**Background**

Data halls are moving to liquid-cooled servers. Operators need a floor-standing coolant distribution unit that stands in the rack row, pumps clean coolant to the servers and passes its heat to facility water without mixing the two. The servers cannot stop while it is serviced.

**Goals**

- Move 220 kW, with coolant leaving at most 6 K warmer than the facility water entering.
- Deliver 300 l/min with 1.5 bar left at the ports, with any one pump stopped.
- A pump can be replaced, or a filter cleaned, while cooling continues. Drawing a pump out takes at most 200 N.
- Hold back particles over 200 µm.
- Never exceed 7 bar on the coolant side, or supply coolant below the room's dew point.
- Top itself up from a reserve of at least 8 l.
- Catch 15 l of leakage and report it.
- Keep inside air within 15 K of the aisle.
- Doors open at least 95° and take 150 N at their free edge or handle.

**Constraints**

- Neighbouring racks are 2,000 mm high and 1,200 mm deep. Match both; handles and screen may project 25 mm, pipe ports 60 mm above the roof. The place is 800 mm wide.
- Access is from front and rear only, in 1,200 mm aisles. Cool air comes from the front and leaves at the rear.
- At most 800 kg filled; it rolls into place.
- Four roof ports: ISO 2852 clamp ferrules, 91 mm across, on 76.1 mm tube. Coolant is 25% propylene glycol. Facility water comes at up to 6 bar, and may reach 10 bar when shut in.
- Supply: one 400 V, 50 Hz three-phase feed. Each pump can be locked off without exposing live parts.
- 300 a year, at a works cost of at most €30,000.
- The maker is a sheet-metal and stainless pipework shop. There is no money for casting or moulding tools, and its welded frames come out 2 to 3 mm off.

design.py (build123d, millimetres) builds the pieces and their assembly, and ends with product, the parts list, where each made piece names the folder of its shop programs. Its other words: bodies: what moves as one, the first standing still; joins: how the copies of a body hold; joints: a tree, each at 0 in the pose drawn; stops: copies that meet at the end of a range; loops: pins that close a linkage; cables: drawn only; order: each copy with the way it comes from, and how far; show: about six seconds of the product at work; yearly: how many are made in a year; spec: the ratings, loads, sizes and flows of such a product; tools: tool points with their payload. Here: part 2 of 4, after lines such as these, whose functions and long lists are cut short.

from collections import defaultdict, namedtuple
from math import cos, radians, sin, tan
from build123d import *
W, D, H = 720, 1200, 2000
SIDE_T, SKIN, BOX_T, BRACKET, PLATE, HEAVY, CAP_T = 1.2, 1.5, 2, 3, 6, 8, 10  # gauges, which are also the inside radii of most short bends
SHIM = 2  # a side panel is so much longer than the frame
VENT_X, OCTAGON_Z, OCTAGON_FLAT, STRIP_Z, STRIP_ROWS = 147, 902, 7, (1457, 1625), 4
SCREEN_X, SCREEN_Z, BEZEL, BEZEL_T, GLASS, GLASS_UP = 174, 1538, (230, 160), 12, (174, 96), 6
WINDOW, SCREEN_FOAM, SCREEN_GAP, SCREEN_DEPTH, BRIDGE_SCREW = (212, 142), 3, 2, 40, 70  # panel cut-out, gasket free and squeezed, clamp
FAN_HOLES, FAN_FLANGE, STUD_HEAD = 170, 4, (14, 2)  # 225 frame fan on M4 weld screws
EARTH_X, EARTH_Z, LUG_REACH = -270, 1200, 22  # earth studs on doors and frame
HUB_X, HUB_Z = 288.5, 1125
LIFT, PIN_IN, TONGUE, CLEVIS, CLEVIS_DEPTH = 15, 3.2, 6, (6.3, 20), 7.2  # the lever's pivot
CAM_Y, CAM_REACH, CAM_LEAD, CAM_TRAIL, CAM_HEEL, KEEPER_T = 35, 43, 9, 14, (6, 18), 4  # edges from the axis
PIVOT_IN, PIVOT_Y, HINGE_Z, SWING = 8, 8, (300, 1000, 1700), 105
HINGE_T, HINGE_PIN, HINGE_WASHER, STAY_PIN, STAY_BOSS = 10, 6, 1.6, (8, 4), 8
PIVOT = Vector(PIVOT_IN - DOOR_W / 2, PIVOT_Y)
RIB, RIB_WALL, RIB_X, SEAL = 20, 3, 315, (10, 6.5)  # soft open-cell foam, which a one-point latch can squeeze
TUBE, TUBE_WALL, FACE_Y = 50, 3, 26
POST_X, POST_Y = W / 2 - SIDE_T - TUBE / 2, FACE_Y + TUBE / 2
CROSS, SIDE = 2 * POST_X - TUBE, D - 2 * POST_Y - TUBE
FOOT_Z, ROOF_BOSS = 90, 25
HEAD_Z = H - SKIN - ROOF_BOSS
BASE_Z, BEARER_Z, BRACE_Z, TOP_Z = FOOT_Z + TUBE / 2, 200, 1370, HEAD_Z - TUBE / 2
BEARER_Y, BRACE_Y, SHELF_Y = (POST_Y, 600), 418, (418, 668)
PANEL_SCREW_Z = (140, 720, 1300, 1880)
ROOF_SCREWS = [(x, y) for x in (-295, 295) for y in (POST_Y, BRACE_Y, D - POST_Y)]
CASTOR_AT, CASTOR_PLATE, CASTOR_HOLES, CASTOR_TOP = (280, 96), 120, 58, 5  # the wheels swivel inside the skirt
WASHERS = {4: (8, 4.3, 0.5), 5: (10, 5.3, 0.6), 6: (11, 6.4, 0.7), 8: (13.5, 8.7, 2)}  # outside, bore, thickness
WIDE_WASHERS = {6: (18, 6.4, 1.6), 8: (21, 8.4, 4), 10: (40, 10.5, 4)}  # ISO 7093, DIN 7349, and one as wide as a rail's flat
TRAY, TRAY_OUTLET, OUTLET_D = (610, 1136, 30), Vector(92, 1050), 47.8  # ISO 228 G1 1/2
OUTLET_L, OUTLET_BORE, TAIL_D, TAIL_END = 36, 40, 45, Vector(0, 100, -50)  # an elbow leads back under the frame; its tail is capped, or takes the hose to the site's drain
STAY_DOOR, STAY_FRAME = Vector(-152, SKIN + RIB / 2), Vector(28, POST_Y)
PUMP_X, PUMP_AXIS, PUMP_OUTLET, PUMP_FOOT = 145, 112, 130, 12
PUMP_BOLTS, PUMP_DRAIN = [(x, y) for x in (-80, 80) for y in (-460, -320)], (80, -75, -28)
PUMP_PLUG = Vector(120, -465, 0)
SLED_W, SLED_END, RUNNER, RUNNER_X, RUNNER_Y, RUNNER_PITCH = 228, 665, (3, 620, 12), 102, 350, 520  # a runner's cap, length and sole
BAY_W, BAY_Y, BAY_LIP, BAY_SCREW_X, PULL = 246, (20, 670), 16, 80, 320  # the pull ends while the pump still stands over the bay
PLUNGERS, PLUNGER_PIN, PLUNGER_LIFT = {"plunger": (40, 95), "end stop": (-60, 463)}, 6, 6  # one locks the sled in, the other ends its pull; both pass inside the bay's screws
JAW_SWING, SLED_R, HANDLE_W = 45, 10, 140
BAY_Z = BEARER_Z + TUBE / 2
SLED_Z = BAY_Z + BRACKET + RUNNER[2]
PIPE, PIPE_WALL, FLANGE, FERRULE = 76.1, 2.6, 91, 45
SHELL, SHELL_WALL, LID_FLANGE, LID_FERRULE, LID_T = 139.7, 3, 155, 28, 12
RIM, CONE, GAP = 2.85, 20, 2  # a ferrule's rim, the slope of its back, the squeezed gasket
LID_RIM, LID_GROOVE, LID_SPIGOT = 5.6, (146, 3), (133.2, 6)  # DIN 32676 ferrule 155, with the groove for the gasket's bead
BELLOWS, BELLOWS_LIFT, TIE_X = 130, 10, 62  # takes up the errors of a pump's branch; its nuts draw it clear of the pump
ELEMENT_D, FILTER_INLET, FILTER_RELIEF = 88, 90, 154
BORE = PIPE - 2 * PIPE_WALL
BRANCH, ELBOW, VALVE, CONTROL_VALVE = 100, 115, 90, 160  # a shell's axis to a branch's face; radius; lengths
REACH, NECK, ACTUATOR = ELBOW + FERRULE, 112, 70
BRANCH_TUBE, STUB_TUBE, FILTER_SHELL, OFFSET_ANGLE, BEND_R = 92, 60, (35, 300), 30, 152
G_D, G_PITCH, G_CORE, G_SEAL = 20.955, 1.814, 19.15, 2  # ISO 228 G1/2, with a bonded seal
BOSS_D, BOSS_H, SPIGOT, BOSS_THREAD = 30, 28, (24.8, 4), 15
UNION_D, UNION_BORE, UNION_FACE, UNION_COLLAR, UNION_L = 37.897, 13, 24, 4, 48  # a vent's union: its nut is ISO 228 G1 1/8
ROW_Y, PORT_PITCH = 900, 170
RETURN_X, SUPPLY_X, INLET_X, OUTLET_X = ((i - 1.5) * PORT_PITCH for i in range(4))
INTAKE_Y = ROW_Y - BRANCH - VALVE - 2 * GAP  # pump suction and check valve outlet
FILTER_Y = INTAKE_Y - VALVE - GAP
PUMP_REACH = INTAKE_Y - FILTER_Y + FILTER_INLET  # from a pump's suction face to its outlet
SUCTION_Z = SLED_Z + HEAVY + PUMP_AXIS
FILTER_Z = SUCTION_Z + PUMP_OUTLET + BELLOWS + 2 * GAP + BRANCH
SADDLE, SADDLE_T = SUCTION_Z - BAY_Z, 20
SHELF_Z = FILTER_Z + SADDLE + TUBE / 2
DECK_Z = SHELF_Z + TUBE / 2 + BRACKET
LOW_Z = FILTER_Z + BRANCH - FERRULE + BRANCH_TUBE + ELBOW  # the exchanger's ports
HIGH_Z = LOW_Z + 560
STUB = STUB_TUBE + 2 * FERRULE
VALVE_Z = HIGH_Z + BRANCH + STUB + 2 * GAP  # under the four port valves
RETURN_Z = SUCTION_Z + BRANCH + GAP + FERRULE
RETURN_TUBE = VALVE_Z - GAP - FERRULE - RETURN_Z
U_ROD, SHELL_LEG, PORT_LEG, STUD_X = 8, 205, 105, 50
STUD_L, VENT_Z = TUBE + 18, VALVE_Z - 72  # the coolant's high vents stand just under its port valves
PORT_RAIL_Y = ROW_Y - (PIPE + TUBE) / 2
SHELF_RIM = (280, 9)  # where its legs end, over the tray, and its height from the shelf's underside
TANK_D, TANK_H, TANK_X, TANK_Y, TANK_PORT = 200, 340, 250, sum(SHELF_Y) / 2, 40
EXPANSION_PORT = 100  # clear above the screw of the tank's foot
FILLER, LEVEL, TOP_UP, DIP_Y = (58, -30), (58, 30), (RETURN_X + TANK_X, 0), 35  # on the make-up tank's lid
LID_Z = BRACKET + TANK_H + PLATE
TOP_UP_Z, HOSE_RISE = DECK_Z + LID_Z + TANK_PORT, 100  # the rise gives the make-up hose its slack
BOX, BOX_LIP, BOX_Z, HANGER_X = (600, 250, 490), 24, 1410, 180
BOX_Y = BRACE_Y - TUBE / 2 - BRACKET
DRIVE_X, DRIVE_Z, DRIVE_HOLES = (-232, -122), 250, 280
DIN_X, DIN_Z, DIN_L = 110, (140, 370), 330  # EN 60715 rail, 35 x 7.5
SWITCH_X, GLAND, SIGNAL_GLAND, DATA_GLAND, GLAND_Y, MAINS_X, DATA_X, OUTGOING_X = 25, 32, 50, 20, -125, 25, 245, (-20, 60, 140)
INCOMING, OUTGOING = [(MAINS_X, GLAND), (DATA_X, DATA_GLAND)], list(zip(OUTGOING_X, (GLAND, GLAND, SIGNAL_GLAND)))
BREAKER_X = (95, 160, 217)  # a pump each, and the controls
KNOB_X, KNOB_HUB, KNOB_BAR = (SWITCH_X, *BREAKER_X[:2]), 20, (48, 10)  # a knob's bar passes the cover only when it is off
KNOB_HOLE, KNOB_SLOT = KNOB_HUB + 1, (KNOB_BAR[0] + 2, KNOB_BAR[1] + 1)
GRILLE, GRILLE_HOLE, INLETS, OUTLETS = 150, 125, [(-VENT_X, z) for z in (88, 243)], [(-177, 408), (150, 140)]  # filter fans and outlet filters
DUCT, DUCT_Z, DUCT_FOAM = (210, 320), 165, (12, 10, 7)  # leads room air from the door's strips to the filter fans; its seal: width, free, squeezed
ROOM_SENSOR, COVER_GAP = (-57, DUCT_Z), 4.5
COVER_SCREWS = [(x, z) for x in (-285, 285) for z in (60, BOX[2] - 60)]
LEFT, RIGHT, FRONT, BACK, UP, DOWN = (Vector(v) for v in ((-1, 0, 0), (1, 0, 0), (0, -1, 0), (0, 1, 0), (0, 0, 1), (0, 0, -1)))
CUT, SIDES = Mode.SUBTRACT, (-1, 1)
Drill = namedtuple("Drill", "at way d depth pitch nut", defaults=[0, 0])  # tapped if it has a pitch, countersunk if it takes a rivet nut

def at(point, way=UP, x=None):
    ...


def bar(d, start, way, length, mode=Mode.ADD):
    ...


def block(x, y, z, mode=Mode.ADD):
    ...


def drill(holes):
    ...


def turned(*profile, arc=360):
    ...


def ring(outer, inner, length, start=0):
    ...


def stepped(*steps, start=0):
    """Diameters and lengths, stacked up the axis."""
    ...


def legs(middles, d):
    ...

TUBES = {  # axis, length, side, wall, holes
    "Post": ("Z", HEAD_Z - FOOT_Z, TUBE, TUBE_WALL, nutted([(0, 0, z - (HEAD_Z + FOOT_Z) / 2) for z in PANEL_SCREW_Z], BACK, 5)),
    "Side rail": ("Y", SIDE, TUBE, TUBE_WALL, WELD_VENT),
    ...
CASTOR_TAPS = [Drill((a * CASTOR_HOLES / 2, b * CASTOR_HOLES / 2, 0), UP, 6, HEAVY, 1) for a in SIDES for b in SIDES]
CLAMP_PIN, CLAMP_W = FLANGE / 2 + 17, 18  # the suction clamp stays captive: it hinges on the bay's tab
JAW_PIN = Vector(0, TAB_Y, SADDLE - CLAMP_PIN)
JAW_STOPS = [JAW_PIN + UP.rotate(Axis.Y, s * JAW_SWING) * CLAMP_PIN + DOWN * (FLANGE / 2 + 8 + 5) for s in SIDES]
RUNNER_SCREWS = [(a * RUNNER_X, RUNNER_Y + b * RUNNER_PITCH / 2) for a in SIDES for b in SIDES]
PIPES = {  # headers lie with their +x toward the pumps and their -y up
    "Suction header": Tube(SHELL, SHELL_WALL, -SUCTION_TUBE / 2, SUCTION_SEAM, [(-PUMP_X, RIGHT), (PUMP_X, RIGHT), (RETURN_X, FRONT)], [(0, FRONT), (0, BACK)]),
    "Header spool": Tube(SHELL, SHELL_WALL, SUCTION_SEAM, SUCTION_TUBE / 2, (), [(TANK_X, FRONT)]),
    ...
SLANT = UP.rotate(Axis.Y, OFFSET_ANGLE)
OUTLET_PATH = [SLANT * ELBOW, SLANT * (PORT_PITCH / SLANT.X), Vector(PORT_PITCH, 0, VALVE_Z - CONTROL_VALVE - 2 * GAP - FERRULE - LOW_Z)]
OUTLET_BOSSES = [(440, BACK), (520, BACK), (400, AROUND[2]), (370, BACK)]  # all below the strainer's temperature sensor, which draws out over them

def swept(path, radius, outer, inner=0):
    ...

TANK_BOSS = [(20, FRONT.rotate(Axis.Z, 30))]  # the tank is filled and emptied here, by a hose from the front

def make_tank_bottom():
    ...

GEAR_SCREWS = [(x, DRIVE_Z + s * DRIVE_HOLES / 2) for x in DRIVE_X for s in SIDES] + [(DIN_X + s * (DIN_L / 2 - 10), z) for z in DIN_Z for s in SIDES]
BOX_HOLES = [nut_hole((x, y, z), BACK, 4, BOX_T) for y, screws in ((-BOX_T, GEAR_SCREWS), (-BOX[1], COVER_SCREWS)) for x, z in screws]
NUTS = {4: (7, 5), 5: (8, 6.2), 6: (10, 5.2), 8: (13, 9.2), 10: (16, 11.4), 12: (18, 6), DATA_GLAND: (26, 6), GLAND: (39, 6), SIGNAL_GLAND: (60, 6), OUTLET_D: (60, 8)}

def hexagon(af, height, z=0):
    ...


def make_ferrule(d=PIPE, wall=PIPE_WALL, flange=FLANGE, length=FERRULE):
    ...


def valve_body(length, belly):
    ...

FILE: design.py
def make_valve(actuator=False):
    with BuildPart() as valve:
        add(valve_body(CONTROL_VALVE, 80) if actuator else valve_body(VALVE, 32))
        bar(28, (PIPE / 2, 0, 0), RIGHT, NECK - PIPE / 2)
        if actuator:
            block((NECK, NECK + ACTUATOR), (-45, 45), (-70, 50))
        else:  # notch plate
            bar(56, (NECK, 0, 0), LEFT, 3)
        bar(10.1, (-44, 0, 0), RIGHT, 44 + NECK + ACTUATOR, CUT)
    return valve.part


def make_disc(actuator=False):
    with BuildPart() as disc:
        Sphere(BORE / 2 - 0.1)
        Box(BORE, 8, BORE, mode=Mode.INTERSECT)
        top = NECK + ACTUATOR * actuator + 0.1
        bar(10, (-43.9, 0, 0), RIGHT, top + 43.9)
        block((top, top + 12), (-9, 9), (-35 if actuator else -98, 12))
    return disc.part


def tie_plate(z):
    with BuildPart() as plate:
        with BuildSketch(Plane.XY.offset(z)):
            Circle(50)
            SlotCenterToCenter(2 * TIE_X, 26)
            Circle(BORE / 2, mode=CUT)
        extrude(amount=8)
    return plate.part


def make_bellows():
    waves = [(r, 50 + 8 * i + z) for i in range(6) for r, z in ((41, 0), (48, 2), (48, 4), (41, 6))]
    with BuildPart() as bellows:
        add([turned((PIPE / 2 + 0.05, 50), *waves, (41, 98), (BORE / 2, 98), (BORE / 2, 82), (PIPE / 2 + 0.05, 82)), tie_plate(98)])
        add(make_ferrule(length=BELLOWS - 106).moved(at((0, 0, BELLOWS), DOWN)))
        for s in SIDES:
            bar(10, (s * TIE_X, 0, 22), UP, 84)
    return bellows.part


def make_bellows_end():  # with the two nuts that bear the pressure's thrust and jack it up
    with BuildPart() as end:
        add([make_ferrule(length=70), tie_plate(32)])
        with Locations(*[(s * TIE_X, 0) for s in SIDES]):
            add(hexagon(16, 8, 24))
            Hole(5.05)
    return end.part


def make_element():  # the lid's spigot stands 2 off its stem; the mesh over its cage is left off
    start, end = FILTER_SHELL[0], FILTER_SHELL[1] + LID_FERRULE + GAP - LID_SPIGOT[1] - 2
    with BuildPart() as element:
        add([ring(ELEMENT_D, PIPE, 250, start), stepped((ELEMENT_D, 3), (16, end - start - 253), start=start + 250)])
        chamfer(element.edges().group_by(Axis.Z)[0], 2)
        with Locations((0, 0, start + 130)), PolarLocations(41, 6):
            Box(20, 30, 220, mode=CUT)
    return element.part


def socket(mouth, way, depth):
    return [Drill(mouth, way, G_D, BOSS_THREAD), Drill(mouth, way, G_CORE, depth)]


def make_pump():
    with BuildPart() as pump:
        add(stepped((PIPE, 35), (150, 80), (176, 110), (116, 35), (200, 12), (176, 248), (196, 60)).moved(at((0, 0, 0), FRONT)))
        bar(PIPE, (0, -PUMP_REACH, 0), UP, PUMP_OUTLET)
        add([make_ferrule(length=20).moved(place) for place in (at((0, 0, 0), FRONT), at((0, -PUMP_REACH, PUMP_OUTLET), DOWN))])
        with Locations(at((0, -396, 0), FRONT, RIGHT)), PolarLocations(92, 12, 15):  # cooling ribs
            Box(14, 4, 248)
        block((80, 145), (-420, -300), (-55, 55))  # terminal box and plug, at the side, out from under the filter's lid
        bar(34, PUMP_PLUG, BACK, 45)
        with Locations(at((0, -286, 103), FRONT)):  # lifting eye
            Torus(13, 4)
        bar(BOSS_D, PUMP_DRAIN, LEFT, 30)
        block((-95, 95), (-480, -300), (-PUMP_AXIS, PUMP_FOOT - PUMP_AXIS))
        block((-50, 50), (-480, -300), (-PUMP_AXIS, -70))
        drill([Drill((0, 0, 0), FRONT, BORE, PUMP_REACH + 38), Drill((0, -PUMP_REACH, 0), UP, BORE, PUMP_OUTLET), *socket(PUMP_DRAIN, LEFT, PUMP_DRAIN[0])]
              + [Drill((x, y, -PUMP_AXIS), UP, 10, PUMP_FOOT) for x, y in PUMP_BOLTS])
    return pump.part


EXCHANGER_Y = (BRACE_Y + TUBE / 2, ROW_Y - REACH - GAP - FERRULE)
EXCHANGER_DRAIN = Vector(INLET_X + 20, EXCHANGER_Y[0] - 20, LOW_Z - 28)  # opposite the facility water's low port


def make_exchanger():
    (front, back), top = EXCHANGER_Y, HIGH_Z + LOW_Z - DECK_Z
    with BuildPart() as core:
        with BuildSketch(Plane.XZ.offset(-front)), Locations((0, (DECK_Z + top) / 2)):
            RectangleRounded(280, top - DECK_Z, 30)
        extrude(amount=front - back)
        for x in (SUPPLY_X, INLET_X):
            block((x - 40, x + 40), (front + 15, back - 15), (LOW_Z - 40, HIGH_Z + 40), CUT)
            for z in (LOW_Z, HIGH_Z):
                add(make_ferrule().moved(at((x, back + FERRULE, z), FRONT)))
                bar(BORE, (x, back, z), FRONT, 15, CUT)
        for s in SIDES:
            bar(10, (s * STUD_X, front, BRACE_Z), FRONT, STUD_L)
        bar(BOSS_D, EXCHANGER_DRAIN, BACK, 20)
        drill(socket(EXCHANGER_DRAIN, BACK, 40))
    return core.part


def make_u_bolt(d, leg):
    r = (d + U_ROD) / 2
    with BuildPart() as bolt:
        with BuildSketch(Plane.XZ), Locations((r, 0)):
            Circle(U_ROD / 2)
        revolve(axis=Axis.Z, revolution_arc=180)
        for s in SIDES:
            bar(U_ROD, (s * r, 0, 0), FRONT, leg)
    return bolt.part


def make_fitting(*body, probe=None):  # screws into a boss
    with BuildPart() as fitting:
        add([stepped((G_D, 14), start=-12), hexagon(27, 10, G_SEAL), stepped(*body, start=12)])
        if probe:
            bar(probe[0], (0, 0, -12), DOWN, probe[1])
    return fitting.part


def make_angle_vent():  # its float stands upright beside a riser
    with BuildPart() as vent:
        add(make_fitting((24, 22)))
        bar(36, (-14, 0, 34), RIGHT, 54)
        bar(10, (40, 0, 34), RIGHT, 8)
    return vent.part


def make_union():
    with BuildPart() as union:
        add(make_fitting((UNION_D, UNION_FACE - 12)))
        Hole(UNION_BORE / 2)
    return union.part


def make_union_end():  # turns freely until the nut clamps its collar; its flat seal and spanner flats are left off
    with BuildPart() as end:
        add(stepped((34, UNION_COLLAR), (28, UNION_L - UNION_FACE - UNION_COLLAR), start=UNION_FACE))
        Hole(UNION_BORE / 2)
        bar(G_D, (0, 0, UNION_L), DOWN, BOSS_THREAD, CUT)
    return end.part


def make_union_nut():
    with BuildPart() as nut:
        add(hexagon(46, 17, 14))
        Hole(14.2)
        bar(UNION_D, (0, 0, 0), UP, UNION_FACE + UNION_COLLAR, CUT)
    return nut.part


def make_tray_outlet():  # its sealing washer is drawn as part of its flange
    with BuildPart() as outlet:
        add(stepped((OUTLET_D, OUTLET_L), (70, 2), start=-OUTLET_L))
        Hole(OUTLET_BORE / 2)
    return outlet.part


def make_drain_elbow():  # its swivel nut, which lets it point to the rear, and its flat seal are drawn as part of it
    with BuildPart() as elbow:
        add(hexagon(NUTS[OUTLET_D][0], 20, -6))
        Hole(OUTLET_BORE / 2)
        bar(OUTLET_D, (0, 0, 0), UP, 14, CUT)
        add(swept([(0, 0, -6), (0, 0, TAIL_END.Z), TAIL_END], 35, TAIL_D, OUTLET_BORE))
    return elbow.part


def make_drain_cap():  # stretches over the tail
    with BuildPart() as cap:
        add(stepped((TAIL_D + 6, 28), start=-25))
        bar(TAIL_D - 0.5, (0, 0, 0), DOWN, 25, CUT)
    return cap.part


RELIEF_OUT = (32, 32)  # its outlet, from the axis and above the boss


def make_relief_valve():
    with BuildPart() as valve:
        add(make_fitting((36, 40), (28, 45)))
        bar(BOSS_D, (0, 0, RELIEF_OUT[1]), BACK, RELIEF_OUT[0])
        bar(G_D, (0, *RELIEF_OUT), FRONT, BOSS_THREAD, CUT)
    return valve.part


def make_hose(*path):  # without the hexagons of its swivels
    return swept(path, 90, G_D, 13)


def make_expansion_tank():
    r = TANK_D / 2
    with BuildPart() as tank:
        bar(TANK_D, (0, 0, 0), UP, 400)
        fillet(tank.edges().group_by(Axis.Z)[-1], 60)
        add(make_tank_bottom())
        bar(20, (0, 0, 400), UP, 12)  # gas valve
        bar(BOSS_D, (0, 0, EXPANSION_PORT), BACK, r + 20)
        bar(G_D, (0, r + 20, EXPANSION_PORT), FRONT, BOSS_THREAD, CUT)
    return tank.part


def make_top_up_pump():
    with BuildPart() as pump:
        block((-30, 30), (-80, 80), (0, 4))
        block((-32, 32), (15, 55), (4, 72))
        bar(60, (0, -55, TANK_PORT), BACK, 70)
        bar(BOSS_D, (0, 55, TANK_PORT), BACK, 8)
        drill([Drill((0, 63, TANK_PORT), FRONT, G_D, BOSS_THREAD), Drill((0, DIP_Y, 0), UP, 10, 18)] + [Drill((0, s * 70, 0), UP, 5.5, 4) for s in SIDES])
    return pump.part


def make_screen():
    with BuildPart() as screen:
        with BuildSketch(Plane.XZ):
            Rectangle(BEZEL[0] + 5, BEZEL[1] + 5)
        with BuildSketch(Plane.XZ.offset(BEZEL_T)):
            Rectangle(*BEZEL)
        loft()
        add(make_glass(), mode=CUT)
        block((1 - WINDOW[0] / 2, WINDOW[0] / 2 - 1), (0, SCREEN_DEPTH), (1 - WINDOW[1] / 2, WINDOW[1] / 2 - 1))
        drill([Drill((s * BRIDGE_SCREW, SCREEN_DEPTH, 0), FRONT, 5, 9) for s in SIDES])
    return screen.part


def make_glass():
    with BuildPart() as glass:
        block((-GLASS[0] / 2, GLASS[0] / 2), (-BEZEL_T, 2 - BEZEL_T), (GLASS_UP - GLASS[1] / 2, GLASS_UP + GLASS[1] / 2))
    return glass.part

def make_fan():
    with BuildPart() as fan:
        with BuildSketch():
            RectangleRounded(225, 225, 30)
            with GridLocations(FAN_HOLES, FAN_HOLES, 2, 2):
                Circle(2.25, mode=CUT)
            Circle(103, mode=CUT)
        extrude(amount=FAN_FLANGE)
        add([ring(212, 206, 80), stepped((80, 20), start=60)] + [ring(d + 4, d, 2, 78) for d in range(98, 200, 22)])  # motor and finger guard
        with Locations((0, 0, 78)):
            Box(208, 6, 4)
            Box(6, 208, 4)
    return fan.part


def make_rotor():
    with BuildPart() as rotor:
        bar(80, (0, 0, 14), UP, 45.9)
        with Locations((0, 0, 37)), PolarLocations(66, 5):
            Box(62, 50, 2, rotation=(40, 0, 0))
    return rotor.part


def make_grille(fan=False):  # without its filter mat and rotor
    body = GRILLE_HOLE - 0.2
    with BuildPart() as grille:
        with BuildSketch():
            RectangleRounded(GRILLE, GRILLE, 4)
            with GridLocations(0, 10, 1, 12):
                Rectangle(118, 7, mode=CUT)
        extrude(amount=6)
        with BuildSketch():
            Rectangle(body, body)
            Rectangle(body - 3, body - 3, mode=CUT)
        extrude(amount=-58 if fan else -20)
        for s in SIDES:  # barbs behind the sheet
            block(sorted((s * (body / 2 - 1), s * (body / 2 + 0.6))), (-10, 10), (-SKIN - 3, -SKIN))
        if fan:
            bar(46, (0, 0, -58), UP, 34)
            block((-body / 2, body / 2), (-4, 4), (-58, -54))
    return grille.part


def make_room_sensor():
    with BuildPart() as sensor:
        add([stepped((12, 14), (11, 60), start=-14), hexagon(17, 5)])
    return sensor.part


def make_drive():
    with BuildPart() as drive:
        block((-50, 50), (-170, 0), (-130, 130))
        block((-50, 50), (-3, 0), (-DRIVE_HOLES / 2 - 10, DRIVE_HOLES / 2 + 10))
        block((-35, 35), (-178, -170), (20, 115))  # keypad
        drill([Drill((0, 0, s * DRIVE_HOLES / 2), FRONT, 4.5, 3) for s in SIDES])
    return drive.part


def make_din_rail():
    with BuildPart() as rail:
        block((-DIN_L / 2, DIN_L / 2), (-7.5, 0), (-13.5, 13.5))
        block((-DIN_L / 2, DIN_L / 2), (-7.5, -6.5), (-17.5, 17.5))
        block((-DIN_L / 2, DIN_L / 2), (-7.5, -1), (-12.5, 12.5), CUT)
        drill([Drill((s * (DIN_L / 2 - 10), 0, 0), FRONT, 4.5, 1) for s in SIDES])
    return rail.part


MODULES = {"Earth terminal": (24, 45, 60), "Disconnect": (72, 75, 90), "Pump breaker": (54, 75, 85), "Breaker": (54, 75, 85), "Phase monitor": (22, 75, 85), "Power supply": (64, 120, 125), "Controller": (200, 75, 110)}

def make_module(name):  # clips on the rail
    width, depth, height = MODULES[name]
    with BuildPart() as module:
        block((-width / 2, width / 2), (-depth + 15, -3), (-height / 2, height / 2))
        block((-width / 2, width / 2), (-depth, -3), (-22, 22))
        add(make_din_rail(), mode=CUT)
        block((-width / 2, width / 2), (-7.5, 0), (-16.9, 16.9), CUT)
    return module.part


SHAFT_L = BOX[1] - BOX_T - MODULES["Disconnect"][1] + SKIN + 1


def make_switch_shaft():  # its disc closes the cover's slot from behind
    return stepped((8, SHAFT_L - 7), (KNOB_SLOT[0] + 6, 3), (KNOB_HUB, 4))


def make_knob():
    with BuildPart() as knob:
        bar(KNOB_HUB, (0, 0, 0), UP, 22)
        Box(KNOB_BAR[1], KNOB_BAR[0], 22, align=(Align.CENTER, Align.CENTER, Align.MIN))
    return knob.part


# ---------------------------------------------------------------- where each copy goes, in the order of assembly
PLACES, BODIES, JOINS = defaultdict(list), defaultdict(list, frame=[]), []
JOINTS, STOPS, LOOPS = [], [], []


class Bench:
    """A run of assembly steps. Places and ways are given in the bench's own frame."""

    def __init__(self, name, base=Location(), body="frame"):
        self.name, self.base, self.body, self.steps = name, base, body, []

    def point(self, point):
        return (self.base * Pos(point)).position

    def way(self, way):
        return self.point(way) - self.base.position

    def step(self, names, *moves):
        if moves:
            self.steps.append({"put": names, "path": [self.way(move) for move in moves]})
        else:
            self.steps.append({"put": names})

    def copy(self, piece, place, body=None, **joins):
        PLACES[piece].append(self.base * place)
        name = f"{piece}-{len(PLACES[piece])}"
        BODIES[body or self.body].append(name)
        JOINS.extend([name, other, kind] for kind, others in joins.items() for other in others)
        return name

    def put(self, piece, place, *moves, **how):
        """One copy, which comes down its own axis unless its moves outward are given."""
        name = self.copy(piece, place, **how)
        self.step([name], *(moves or [place.z_axis.direction * 40] if self.steps else []))
        return name

    def fit(self, group, *moves):
        self.steps.append({"group": group.name, "steps": group.steps})
        self.step(["@" + group.name], *moves)

    def joint(self, name, kind, on, point, axis, span=None, **more):
        JOINTS.append({"name": name, "type": kind, "on": on, "moves": name, "at": self.point(point), "axis": self.way(axis), **({"range": span} if span else {}), **more})


def rivet_nuts(bench, holes, copy, place=Pos()):
    for hole in (h for h in holes if h.nut):
        bench.put(f"Rivet nut M{hole.nut}", place * at(hole.at, -hole.way), crimp=[copy])


def fasten(bench, screw, d, seat, *moves, **how):
    """A screw on its lock washer; the toothed ones bite through to bare metal and earth what they hold."""
    bench.put(f"Lock washer M{d}", seat, *moves, **how)
    return bench.put(screw, seat * Pos(0, 0, WASHERS[d][2]), *moves, **how)


def washer(bench, d, seat, *moves):
    """A wide washer; gives the seat on top of it."""
    bench.put(f"Wide washer M{d}", seat, *moves)
    return seat * Pos(0, 0, WIDE_WASHERS[d][2])


def bosses(bench, tube, d, spots, place=Pos()):
    """Welds a boss at each spot, and gives the places of their mouths."""
    seats = [place * at(UP * z + way * d / 2, way, UP) for z, way in spots]
    for seat in seats:
        bench.put("Boss", seat, weld=[tube])
    return [seat * Pos(0, 0, BOSS_H) for seat in seats]


def screw_in(bench, mouths, *fittings):
    for mouth, piece in zip(mouths, fittings):
        bench.put("Bonded seal", mouth)
        bench.put(piece, mouth, mouth.z_axis.direction * 70)
        if piece == "Vent union":  # the vent is screwed tight in the union's end and turned upright, and then the nut is tightened
            bench.put("Vent union end", mouth)
            bench.put("Vent union nut", mouth)
            screw_in(bench, [mouth * Pos(0, 0, UNION_L)], "Angle vent")


# Barrels, plungers and the screws that have no lock washer or lock nut are set with thread-locking fluid
unit = Bench("unit")
ENDS = {"front": Location(), "rear": Pos(0, D) * Rot(0, 0, 180)}

# The welded frame
posts = {(end, s): unit.copy("Post", place * Pos(s * POST_X, POST_Y, (HEAD_Z + FOOT_Z) / 2)) for end, place in ENDS.items() for s in SIDES}
unit.step(list(posts.values()))
rails = {z: [unit.put("Header rail" if z == BEARER_Z else "Side rail", Pos(s * POST_X, D / 2, z), RIGHT * s * 100, weld=[posts["front", s], posts["rear", -s]]) for s in SIDES]
         for z in (BASE_Z, BEARER_Z, SHELF_Z, BRACE_Z, TOP_Z)}
cross = {}
for end, place in ENDS.items():
    outward = FRONT if end == "front" else BACK
    for piece, z in (("Base rail", BASE_Z), ("Top rail", TOP_Z)):
        cross[end, z] = unit.put(piece, place * Pos(0, POST_Y, z), outward * 100, weld=[posts[end, s] for s in SIDES])
    for s in SIDES:
        corner = place * Pos(s * CASTOR_AT[0], CASTOR_AT[1], FOOT_Z - HEAVY)
        unit.put("Castor plate", corner, DOWN * 50, weld=[posts[end, s], cross[end, BASE_Z], rails[BASE_Z][(s > 0) == (end == "front")]])
    unit.put("Keeper", place * Pos(CROSS / 2, CAM_Y, HUB_Z - CAM_REACH + 8), outward * 50, weld=[posts[end, 1]])
    unit.put("Stay boss", place * at(STAY_FRAME + UP * (HEAD_Z - TUBE), DOWN), weld=[cross[end, TOP_Z]])
    for z in HINGE_Z:
        unit.put("Hinge leaf", place * Pos(PIVOT + UP * z), outward * 50, weld=[posts[end, -1]])
for end, s in (("front", -1), ("rear", -1), ("front", 1)):  # a strap to each door, and the supply's earth
    unit.put("Earth stud", ENDS[end] * at((s * CROSS / 2, POST_Y, EARTH_Z), LEFT * s, DOWN), weld=[posts[end, s]])
unit.put("Pump bearer", Pos(0, POST_Y, BEARER_Z), FRONT * 100, weld=[posts["front", s] for s in SIDES])
for piece, y, z in (("Pump bearer", BEARER_Y[1], BEARER_Z), *(("Shelf bearer", y, SHELF_Z) for y in SHELF_Y),
                    ("Brace rail", BRACE_Y, BRACE_Z), ("Brace rail", BRACE_Y, TOP_Z), ("Port rail", PORT_RAIL_Y, TOP_Z)):
    cross[y, z] = unit.put(piece, Pos(0, y, z), UP * 60, weld=rails[z])
for x, y in ROOF_SCREWS:
    unit.put("Roof boss", Pos(x, y, HEAD_Z), weld=[cross[{POST_Y: "front", D - POST_Y: "rear"}.get(y, y), TOP_Z]])

# Rivet nuts, castors, hinge pins, tray and pump bays
for piece, (*_, holes) in TUBES.items():
    for i, place in enumerate(PLACES[piece], 1):
        rivet_nuts(unit, holes, f"{piece}-{i}", place)
for corner in list(PLACES["Castor plate"]):
    unit.put("Castor", corner, DOWN * 50)
    for hole in CASTOR_TAPS:
        unit.put("Screw M6x12", corner * at(Vector(hole.at) + DOWN * CASTOR_TOP, DOWN))
for i, leaf in enumerate(PLACES["Hinge leaf"], 1):
    unit.put("Hinge pin", leaf, press=[f"Hinge leaf-{i}"])
    unit.put("Hinge washer", leaf * Pos(0, 0, HINGE_T))
tray = Bench("drip tray", Pos(0, D / 2, FOOT_Z + TUBE))
pan = tray.put("Tray", Pos(), rests=[cross[end, BASE_Z] for end in ENDS])
for turn in (0, 180):
    tray.put("Tray end", Rot(0, 0, turn) * Pos(0, -TRAY[1] / 2), FRONT.rotate(Axis.Z, turn) * 30, weld=[pan])
tray.put("Leak sensor", Pos(0, 400, SKIN), glue=[pan])
unit.fit(tray, BACK * D)
sump = TRAY_OUTLET + UP * (FOOT_Z + TUBE + SKIN)
unit.put("Tray outlet", Pos(sump), UP * 60)
unit.put("Tray outlet nut", at(TRAY_OUTLET + UP * (FOOT_Z + TUBE), DOWN), DOWN * 60)
tail = unit.put("Drain elbow", Pos(sump + DOWN * OUTLET_L), DOWN * 30)
unit.put("Drain cap", at(sump + DOWN * OUTLET_L + TAIL_END, BACK), press=[tail])
for s in SIDES:
    unit.put("Pump bay", Pos(s * PUMP_X, 0, BAY_Z))
    for a in SIDES:
        for y in BEARER_Y:
            fasten(unit, "Bay screw", 6, washer(unit, 6, Pos(s * PUMP_X + a * BAY_SCREW_X, y, BAY_Z + BRACKET)))
    for stop in JAW_STOPS:
        unit.put("Jaw stop", Pos(s * PUMP_X, 0, BAY_Z) * at(stop, BACK))
        unit.put("Nut M6", Pos(s * PUMP_X, -BRACKET, BAY_Z) * at(stop, FRONT))

# The shelf with both tanks, and the exchanger
tank = Bench("make-up tank", Pos(-TANK_X, TANK_Y, DECK_Z))
shell = tank.put("Tank shell", Pos(0, 0, BRACKET))
tank.put("Tank bottom", Pos(), DOWN * 30, weld=[shell])
tank.put("Tank lid", Pos(0, 0, BRACKET + TANK_H), weld=[shell])
screw_in(tank, bosses(tank, shell, TANK_D, TANK_BOSS, Pos(0, 0, BRACKET)), "Drain valve")
tank.put("Filler cap", Pos(*FILLER, LID_Z))
tank.put("Level sensor", Pos(*LEVEL, LID_Z), UP * TANK_H)
top_up = Bench("make-up pump", tank.base * Pos(*TOP_UP, LID_Z))
top_up.put("Suction tube", at((0, DIP_Y, 18), DOWN), press=[top_up.put("Make-up pump", Pos())])  # held by the collet of a push-in port
tank.fit(top_up, UP * TANK_H)
for s in SIDES:
    fasten(tank, "Screw M5x10", 5, Pos(TOP_UP[0], s * 70, LID_Z + 4), UP * 12)
shelf = Bench("shelf", Pos(0, TANK_Y, DECK_Z - BRACKET))
plate = shelf.put("Shelf", Pos())
for turn in (0, 180):
    shelf.put("Shelf rim", Rot(0, 0, turn), RIGHT.rotate(Axis.Z, turn) * 30, weld=[plate])
unit.fit(shelf, RIGHT * W)
unit.fit(tank, UP * SHELF_RIM[1], LEFT * 300)  # both tanks are lifted over the rim
unit.put("Expansion tank", Pos(TANK_X, TANK_Y, DECK_Z), UP * SHELF_RIM[1], RIGHT * 300)
for s in SIDES:
    for y in SHELF_Y:
        fasten(unit, "Screw M6x25", 6, Pos(s * TANK_X, y, DECK_Z + BRACKET), UP * 32, RIGHT * s * 200)
exchanger = unit.put("Exchanger", Pos(), BACK * 850)
for s in SIDES:
    unit.put("Nut M10", washer(unit, 10, at((s * STUD_X, BRACE_Y - TUBE / 2, BRACE_Z), FRONT)))
screw_in(unit, [at(EXCHANGER_DRAIN, FRONT)], "Drain valve")


def ferrule(bench, face, way, onto):
    return bench.put("Ferrule", at(face, -way), way * 60, weld=[onto])


def gasket(bench, seat, on, size=""):
    """A seat is a ferrule's face, with z out of it and y the way the clamp's back comes from."""
    return bench.put(f"{size}Gasket".capitalize(), seat * Pos(0, 0, GAP / 2), seat.z_axis.direction * 10, press=[on])


def clamp(bench, seat, *flanges, size="", out=(), back=None, gate=None):
    """Both halves of a clamp; in the cabinet they come in from the nearer side."""
    place, side = seat * Pos(0, 0, GAP / 2), seat.y_axis.direction * 56
    outward = [*out, RIGHT * (400 if place.position.X > 0 else -400)] if bench is unit else []
    return (bench.put(f"{size}Clamp back".capitalize(), place, side, *outward, body=back, clamp=[] if back else flanges),
            bench.put(f"{size}Clamp gate".capitalize(), place, -side, *outward, body=gate, clamp=[] if gate else flanges))


def valve(name, seat, on, stem, move, piece="Valve", length=VALVE):
    """Clamps a valve on a seat, and gives its far seat."""
    gasket(unit, seat, on)
    middle, way = (seat * Pos(0, 0, GAP + length / 2)).position, seat.z_axis.direction
    place = at(middle, way if way.Z else FRONT, stem)  # all levers are worked from the rear door
    body, disc = unit.copy(piece, place), unit.copy(f"{piece} disc", place, name)
    unit.step([body, disc], move)
    unit.joint(name, "hinge", "frame", middle, stem, [0, 90], holds_by=[body, disc])  # 0 is open
    clamp(unit, seat, on, body)
    return seat * Pos(0, 0, GAP + length), body


def u_bolt(piece, place, d, grip, out, *aside):
    unit.put(piece, place, place.y_axis.direction * (grip + 20 + d / 2), out)
    for x in legs([0], d):
        off = place.y_axis.direction * -21
        unit.put("Nut M8", washer(unit, 8, place * at((x, -grip, 0), FRONT), off, *aside), off, *aside)


def header(name, z, spool=None):
    bench, pipe = Bench(name.lower(), at((0, ROW_Y, z), RIGHT, FRONT)), PIPES[name]
    tube = last = bench.put(name, Pos())
    if spool:
        last = bench.put(spool, Pos(), weld=[tube])
        bosses(bench, last, SHELL, PIPES[spool].bosses)
    for end, way, onto in ((pipe.start, DOWN, tube), (PIPES[spool or name].end, UP, last)):
        bench.put("End cap", at((0, 0, end), way), weld=[onto])
    outlets = [ferrule(bench, UP * x + way * BRANCH, way, tube) for x, way in pipe.branches[:2]]
    return bench, tube, outlets, bosses(bench, tube, SHELL, pipe.bosses)


def housing(name, shell, place, element, *fittings):
    bench, end, pipe = Bench(name, place), FILTER_SHELL[1] + LID_FERRULE, PIPES[shell]
    tube = bench.put(shell, Pos())
    for angle in range(45, 360, 90):
        bench.put("Element guide", Rot(0, 0, angle), UP * end, weld=[tube])
    plate = bench.put("End ring", at((0, 0, FILTER_SHELL[0]), DOWN), weld=[tube])
    axial, side = ferrule(bench, (0, 0, 0), DOWN, plate), ferrule(bench, (BRANCH, 0, pipe.branches[0][0]), RIGHT, tube)
    mouth = bench.put("Lid ferrule", at((0, 0, end), DOWN), UP * 40, weld=[tube])
    screw_in(bench, bosses(bench, tube, SHELL, pipe.bosses), *fittings)
    bench.put(element, Pos(), UP * end, press=[axial])  # pushed on the spigot by the O-ring in its collar
    gasket(bench, Pos(0, 0, end), mouth, "Lid ")
    cover = Bench(f"{name} lid", place * Pos(0, 0, end + GAP))
    lid = cover.put("Filter lid", Pos())
    cover.put("Lid handle", Pos(0, 0, LID_T), weld=[lid])
    bench.fit(cover, UP * 40)
    clamp(bench, Pos(0, 0, end), mouth, lid, size="Lid ")
    return bench, axial, side


def stub(name, seat, on, *moves, out=()):
    bench = Bench(name, seat * Pos(0, 0, GAP))
    tube = bench.put("Stub tube", Pos(0, 0, FERRULE))
    ends = [ferrule(bench, UP * z, way, tube) for z, way in ((0, DOWN), (STUB, UP))]
    gasket(unit, seat, on)
    unit.fit(bench, *moves)
    clamp(unit, seat, on, ends[0], out=out)
    return ends[1]


def elbow(bench, corner, way, **joins):
    """An elbow that turns forward to one of the exchanger's ports."""
    bend = bench.put("Elbow", at(corner, way, FRONT), -way * 40 if way.Z > 0 else UP * 40, **joins)
    return ferrule(bench, Vector(corner) + FRONT * REACH, FRONT, bend)


def port(x, z):
    return at((x, EXCHANGER_Y[1] + FERRULE, z), BACK, UP)


# Suction header and return riser
suction, tube, suction_ends, mouths = header("Suction header", SUCTION_Z, "Header spool")
return_branch = ferrule(suction, UP * RETURN_X + FRONT * BRANCH, FRONT, tube)
screw_in(suction, mouths, "Pressure sensor", "Drain valve")
saddles = [at((s * POST_X, ROW_Y, SUCTION_Z), RIGHT, BACK) for s in SIDES]
for place in saddles:
    unit.put("Saddle", place, UP * 60)
unit.fit(suction, UP * 130, RIGHT * (W + 40))
for place in saddles:
    u_bolt("Shell U-bolt", place, SHELL, SADDLE + TUBE, *[RIGHT * place.position.X] * 2)
riser = Bench("return riser", Pos(RETURN_X, ROW_Y, RETURN_Z))
tube = riser.put("Return riser", Pos())
foot, return_top = ferrule(riser, DOWN * FERRULE, DOWN, tube), ferrule(riser, UP * (RETURN_TUBE + FERRULE), UP, tube)
screw_in(riser, bosses(riser, tube, PIPE, PIPES["Return riser"].bosses), "Flow meter", "Temperature sensor", "Vent union")
seat = Pos(RETURN_X, ROW_Y, SUCTION_Z + BRANCH)
gasket(unit, seat, return_branch)
unit.fit(riser, BACK * 60, RIGHT * 100, BACK * 400)
clamp(unit, seat, return_branch, foot)

# The exchanger's four connections
discharge, tube, discharge_ends, mouths = header("Discharge header", FILTER_Z)
branch = discharge.put("Branch tube", at(UP * SUPPLY_X + FRONT * (BRANCH - FERRULE), FRONT), weld=[tube])
corner = Vector(0, FILTER_Z - LOW_Z, SUPPLY_X)
bend = discharge.put("Elbow", at(corner, BACK, RIGHT), FRONT * 40, weld=[branch])
hot_end = ferrule(discharge, corner + RIGHT * REACH, RIGHT, bend)
screw_in(discharge, mouths, "Pressure sensor", "Relief valve", "Pressure sensor", "Drain valve")
outlet = Bench("outlet riser", Pos(INLET_X, ROW_Y, LOW_Z))
tube = outlet.put("Outlet riser", Pos())
warm_end, outlet_top = elbow(outlet, (0, 0, 0), SLANT, weld=[tube]), ferrule(outlet, OUTLET_PATH[-1] + UP * FERRULE, UP, tube)
*mouths, last = bosses(outlet, tube, PIPE, OUTLET_BOSSES, Pos(PORT_PITCH, 0))  # the meter is calibrated in place, for its short straight run
screw_in(outlet, [*mouths, last * Rot(0, 0, 90)], "Flow meter", "Temperature sensor", "Pressure sensor", "Thermal relief")
supply = Bench("supply riser", Pos(SUPPLY_X, ROW_Y, HIGH_Z + ELBOW))
tube = supply.put("Supply riser", Pos())
cool_end, supply_top = elbow(supply, DOWN * ELBOW, UP, weld=[tube]), ferrule(supply, UP * (PIPES["Supply riser"].end + FERRULE), UP, tube)
screw_in(supply, bosses(supply, tube, PIPE, PIPES["Supply riser"].bosses), *["Temperature sensor"] * 3, "Vent union")
strainer, cold_end, strainer_top = housing("strainer", "Strainer shell", at((INLET_X, ROW_Y - REACH, HIGH_Z), BACK, UP), "Strainer element",
                                           "Drain valve", "Temperature sensor", "Air vent", "Pressure sensor")

for bench, end, seat in ((discharge, hot_end, port(SUPPLY_X, LOW_Z)), (outlet, warm_end, port(INLET_X, LOW_Z)),
                         (supply, cool_end, port(SUPPLY_X, HIGH_Z)), (strainer, cold_end, port(INLET_X, HIGH_Z))):
    gasket(unit, seat, exchanger)
    unit.fit(bench, BACK * 500)
    clamp(unit, seat, exchanger, end, out=[UP * 1200])

# Control valve, port valves and port stubs
inlet_top = stub("inlet spool", Pos(INLET_X, ROW_Y, HIGH_Z + BRANCH) * Rot(0, 0, 90), strainer_top, UP * 20, BACK * 400, out=[BACK * 400])
for name, x, on in (("supply", SUPPLY_X, supply_top), ("inlet", INLET_X, inlet_top), ("return", RETURN_X, return_top), ("outlet", OUTLET_X, outlet_top)):
    if name == "outlet":
        _, on = valve("control valve", Pos(x, ROW_Y, VALVE_Z - CONTROL_VALVE - 2 * GAP), on, FRONT, RIGHT * 300, "Control valve", CONTROL_VALVE)
    stub(f"{name} port", *valve(f"{name} valve", Pos(x, ROW_Y, VALVE_Z - GAP), on, BACK, BACK * 400), BACK * 20, UP * 200)
    u_bolt("Port U-bolt", Pos(x, ROW_Y, TOP_Z), PIPE, PIPE / 2 + TUBE, UP * 200)
HOSE_END = 12
EXPANSION_HOSE = [Vector(TANK_X, TANK_Y + TANK_D / 2 + 20 - HOSE_END, DECK_Z + EXPANSION_PORT), Vector(TANK_X, ROW_Y, DECK_Z + EXPANSION_PORT), Vector(TANK_X, ROW_Y, SUCTION_Z + SHELL / 2 + BOSS_H - HOSE_END)]
low, high = Vector(RETURN_X, TANK_Y + 63 - HOSE_END, TOP_UP_Z), Vector(RETURN_X, ROW_Y - PIPE / 2 - BOSS_H + HOSE_END, TOP_UP_Z + HOSE_RISE)
TOP_UP_HOSE = [low, low + BACK * 70, high + FRONT * 70, high]
relief, thermal = ((PLACES[piece][0] * Pos(0, RELIEF_OUT[0] - HOSE_END, RELIEF_OUT[1])).position for piece in ("Relief valve", "Thermal relief"))
near, far = (TRAY_OUTLET + RIGHT * s * 12 + UP * (FOOT_Z + TUBE + TRAY[2]) for s in SIDES)  # both relief hoses end over the tray's outlet
RELIEF_HOSE, THERMAL_HOSE = [relief, Vector(near.X, near.Y, relief.Z), near], [thermal, thermal + DOWN * 600, far + UP * 200, far]
# Each hose is led through the frame by hand, and then its swivels are screwed home
unit.steps += [{"put": [unit.copy(hose, Pos())], "in_place": "threaded"} for hose in ("Expansion hose", "Make-up hose", "Relief hose", "Thermal hose")]

# The two pump branches, against the flow: valve, check valve, filter, bellows, pump, valve
OPEN = {end: {f"{end} lever": LIFT, f"{end} spindle": 90, f"{end} door": SWING} for end in ENDS}
CLAMP_OFF = 600  # the top clamp is taken out to the front by hand

for n, x in enumerate((-PUMP_X, PUMP_X), 1):
    seat, filter_valve = valve(f"filter valve {n}", at((x, ROW_Y - BRANCH, FILTER_Z), FRONT, RIGHT), discharge_ends[n - 1], UP, FRONT * 40)
    gasket(unit, seat, filter_valve)
    check = unit.put("Check valve", seat * Pos(0, 0, GAP + VALVE / 2))
    clamp(unit, seat, filter_valve, check)
    seat *= Pos(0, 0, GAP + VALVE)
    gasket(unit, seat, check)
    hung = at((x, SHELF_Y[0], FILTER_Z), BACK, RIGHT)
    unit.put("Saddle", hung, DOWN * 60)
    bench, clean_end, dirty_end = housing(f"filter {n}", "Filter shell", at((x, FILTER_Y, FILTER_Z), FRONT, DOWN), "Filter element", "Air vent", "Pressure sensor", "Drain valve")
    unit.fit(bench, DOWN * 150, FRONT * 750)
    clamp(unit, seat, check, clean_end)
    u_bolt("Shell U-bolt", hung, SHELL, SADDLE + TUBE + BRACKET, FRONT * 500)
    # Screwed in once the housing hangs, as it reaches past the posts; its outlet looks down past the bay into the tray
    screw_in(unit, [at((x + SHELL / 2 + BOSS_H, FILTER_Y - FILTER_RELIEF, FILTER_Z), RIGHT, FRONT)], "Branch relief")
    inlet = at((x, FILTER_Y - FILTER_INLET, FILTER_Z - BRANCH), DOWN, FRONT)
    gasket(unit, inlet, dirty_end)
    lower, pump_valve = valve(f"pump valve {n}", at((x, ROW_Y - BRANCH, SUCTION_Z), FRONT, RIGHT), suction_ends[n - 1], UP, FRONT * 40)
    lower *= Rot(0, 0, 90)
    suction_gasket = gasket(unit, lower, pump_valve)

    sled = Bench(f"pump {n}", Pos(x, 0, SLED_Z), f"pump {n}")
    sled.put("Sled", Pos())
    for s in SIDES:
        sled.put("Runner", Pos(s * RUNNER_X, RUNNER_Y, -RUNNER[2]) * Rot(0, 0, 90 - 90 * s), RIGHT * s * 40)
    for point in RUNNER_SCREWS:
        sled.put("Runner screw", at((*point, 1 - RUNNER[2]), DOWN))
    axis = Pos(0, INTAKE_Y, HEAVY + PUMP_AXIS)
    pump, nozzle = sled.put("Pump", axis, UP * 40), axis * at((0, -PUMP_REACH, PUMP_OUTLET), UP, LEFT)
    for a, b in PUMP_BOLTS:
        fasten(sled, "Pump screw", 8, Pos(a, INTAKE_Y + b, HEAVY + PUMP_FOOT), UP * 25)
    screw_in(sled, [axis * at(PUMP_DRAIN, RIGHT)], "Drain valve")
    gasket(sled, nozzle, pump)
    unit.fit(sled, FRONT * 750)
    for name, point in PLUNGERS.items():
        knob = sled.base * Pos(*point, HEAVY)
        plunger = [unit.copy("Plunger", knob, sled.name), unit.copy("Plunger pin", knob, f"{name} {n}")]
        unit.step(plunger, *([UP * 120, FRONT * 150] if name == "plunger" else [UP * 40, LEFT * 65, UP * 160, FRONT * 500]))
        unit.joint(f"{name} {n}", "slide", sled.name, knob.position, UP, [0, PLUNGER_LIFT], holds_by=plunger)
    upper = sled.base * nozzle
    foot = Pos(upper.position + UP * GAP)
    bellows = [unit.copy("Bellows", foot), unit.copy("Bellows end", foot, f"bellows {n}")]
    unit.step(bellows, RIGHT * 3 * x)
    clamp(unit, inlet, dirty_end, bellows[0], out=[FRONT * 600])
    top = clamp(unit, upper, back=f"top clamp {n}", gate=f"top gate {n}")
    end = clamp(unit, lower, out=[UP * 210], back=f"end jaw {n}", gate=f"end gate {n}")
    bay = Pos(x, 0, BAY_Z)
    unit.put("Clamp pin", bay * at(JAW_PIN, BACK), BACK * 30, RIGHT * 3 * x)
    unit.put("Nut M5", bay * at(JAW_PIN + FRONT * BRACKET, FRONT), FRONT * 8, RIGHT * 3 * x)

    # A swap: lock off the pump's breaker; at the rear shut both valves, drain the pump by a hose and open its suction clamp;
    # at the front unplug it, take the top clamp off, jack up the bellows, lift the plunger and pull.
    # With a trolley under the sled, the end stop is lifted too and the sled runs on to it; there the pump can be hoisted by its eye
    done = {f"filter valve {n}": 90, f"pump valve {n}": 90}
    for name, half, way, pair, stop in ((f"end gate {n}", end[1], BACK, end, 2 * n), (f"end jaw {n}", end[0], FRONT, [end[1], pump_valve], 2 * n - 1)):
        unit.joint(name, "hinge", "frame", (bay * Pos(JAW_PIN)).position, way, [0, JAW_SWING], after=dict(done), holds_by=pair)
        STOPS.append({"joint": name, "at": JAW_SWING, "between": [half, f"Jaw stop-{stop}"]})
        done[name] = JAW_SWING
    done |= OPEN["front"]
    for name, kind, on, point, way, travel, more in (
            (f"top gate {n}", "hinge", f"top clamp {n}", (upper * Pos(-CLAMP_PIN, 0, GAP / 2)).position, DOWN, 100, {"holds_by": top}),
            (f"top clamp {n}", "slide", "frame", foot.position, FRONT, CLAMP_OFF, {"comes_out": True}),
            (f"bellows {n}", "slide", "frame", foot.position, UP, BELLOWS_LIFT, {"holds_by": bellows})):
        unit.joint(name, kind, on, point, way, [0, travel], after=dict(done), **more)
        done[name] = travel
    sled.joint(sled.name, "slide", "frame", (0, POST_Y, 0), FRONT, [0, PULL], after={**done, f"plunger {n}": PLUNGER_LIFT})
    STOPS += [{"joint": sled.name, "at": 0, "between": [pump, suction_gasket]}, {"joint": sled.name, "at": PULL, "between": [plunger[1], f"Pump bay-{n}"]}]


def gland(bench, place, t, d):
    piece = {GLAND: "Gland", SIGNAL_GLAND: "Signal gland", DATA_GLAND: "Data gland"}[d]
    bench.put(piece, place)
    bench.put(f"{piece} nut", place * at((0, 0, -t), DOWN), place.z_axis.direction * -20)


def earth(bench, stud):
    for piece, z in (("Lock washer M6", 0), ("Earth lug", 0.7), ("Nut M6", 1.7)):
        bench.put(piece, stud * Pos(0, 0, STUD_HEAD[1] + z))


# The control box
box = Bench("control box", Pos(0, BOX_Y, BOX_Z))
wrap = box.put("Control box", Pos())
box.put("Box floor", Pos(0, 0, -BOX_T), DOWN * 30, weld=[wrap])
ceiling = box.put("Box top", Pos(0, 0, BOX[2]), weld=[wrap])
for s in SIDES:
    box.put("Box hanger", Pos(s * HANGER_X, 0, (TOP_Z + BRACE_Z) / 2 - BOX_Z), BACK * 30, weld=[wrap])
rivet_nuts(box, BOX_HOLES, wrap)
for x, d in INCOMING:
    gland(box, Pos(x, GLAND_Y, BOX[2] + BOX_T), BOX_T, d)
for x, d in OUTGOING:
    gland(box, at((x, GLAND_Y, -BOX_T), DOWN), BOX_T, d)
for x in DRIVE_X:
    box.put("Drive", Pos(x, -BOX_T, DRIVE_Z), FRONT * 30, RIGHT * 15, FRONT * 250)
rail = {z: box.put("DIN rail", Pos(DIN_X, -BOX_T, z), FRONT * 280) for z in DIN_Z}
for x, z in GEAR_SCREWS:
    fasten(box, "Screw M4x16", 4, at((x, -BOX_T - (3 if x in DRIVE_X else 1), z), FRONT))
GEAR = [("Power supply", 5, DIN_Z[0]), ("Controller", 150, DIN_Z[0]), ("Earth terminal", -25, DIN_Z[1]), ("Disconnect", SWITCH_X, DIN_Z[1]),
        *((piece, x, DIN_Z[1]) for piece, x in zip(("Pump breaker", "Pump breaker", "Breaker"), BREAKER_X)), ("Phase monitor", 256, DIN_Z[1])]
for piece, x, z in GEAR:
    box.put(piece, Pos(x, -BOX_T, z), FRONT * 280, snap=[rail[z]])
SWITCHES = [("disconnect", "Disconnect-1", "Disconnect"), *((f"pump breaker {n}", f"Pump breaker-{n}", "Breaker") for n in (1, 2))]
shafts = [at((x, -BOX_T - MODULES["Disconnect"][1], DIN_Z[1]), FRONT, RIGHT) for x in KNOB_X]
for (name, switch, kind), shaft in zip(SWITCHES, shafts):
    box.joint(name, "hinge", "frame", shaft.position, FRONT, [0, 90], holds_by=[switch, box.put(f"{kind} shaft", shaft, body=name)])  # 0 is on
box.put("Cover seal", Pos(0, 2 + SEAL[0] / 2 - BOX[1], BOX[2] + BOX_T) * Rot(90, 90, 0), UP * 20, glue=[ceiling])
front = Bench("box cover", box.base * Pos(0, -BOX[1], 0))
cover = front.put("Box cover", Pos())
for turn in (0, 180):
    front.put("Duct half", Pos(-VENT_X, -SKIN, DUCT_Z) * Rot(0, turn, 0), FRONT * 140, weld=[cover])
for piece, spots in (("Filter fan", INLETS), ("Outlet filter", OUTLETS)):
    for x, z in spots:
        front.put(piece, at((x, -SKIN, z), FRONT, RIGHT), FRONT * 200, snap=[cover])
front.put("Room sensor", at((ROOM_SENSOR[0], -SKIN, ROOM_SENSOR[1]), FRONT, RIGHT), FRONT * 150)
front.put("Nut M12", at((ROOM_SENSOR[0], 0, ROOM_SENSOR[1]), BACK, RIGHT), BACK * 70)
box.fit(front, FRONT * 80)
for (name, _, kind), shaft in zip(SWITCHES, shafts):
    box.put(f"{kind} knob", shaft * Pos(0, 0, SHAFT_L), body=name)
for x, z in COVER_SCREWS:
    fasten(box, "Screw M4x16", 4, at((x, -BOX[1] - SKIN, z), FRONT))
unit.fit(box, FRONT * 30, DOWN * 50, FRONT * 450)
for s in SIDES:
    for z in (BRACE_Z, TOP_Z):
        fasten(unit, "Screw M6x25", 6, at((s * HANGER_X, BOX_Y, z), FRONT))
for stud in PLACES["Earth stud"]:
    earth(unit, stud)

# Side panels
for place in ENDS.values():
    unit.put("Side panel", place * Pos(W / 2, D / 2), place.x_axis.direction * 100)
for place in ENDS.values():
    for s in SIDES:
        for z in PANEL_SCREW_Z:
            if s > 0:  # at the latch's end, shims fill what the welded frame leaves
                unit.put("Panel shim", place * at((POST_X, FACE_Y, z), FRONT), place.x_axis.direction * -50)
            fasten(unit, "Screw M5x16", 5, place * at((s * POST_X, FACE_Y - SIDE_T - SHIM * (s > 0), z), FRONT))
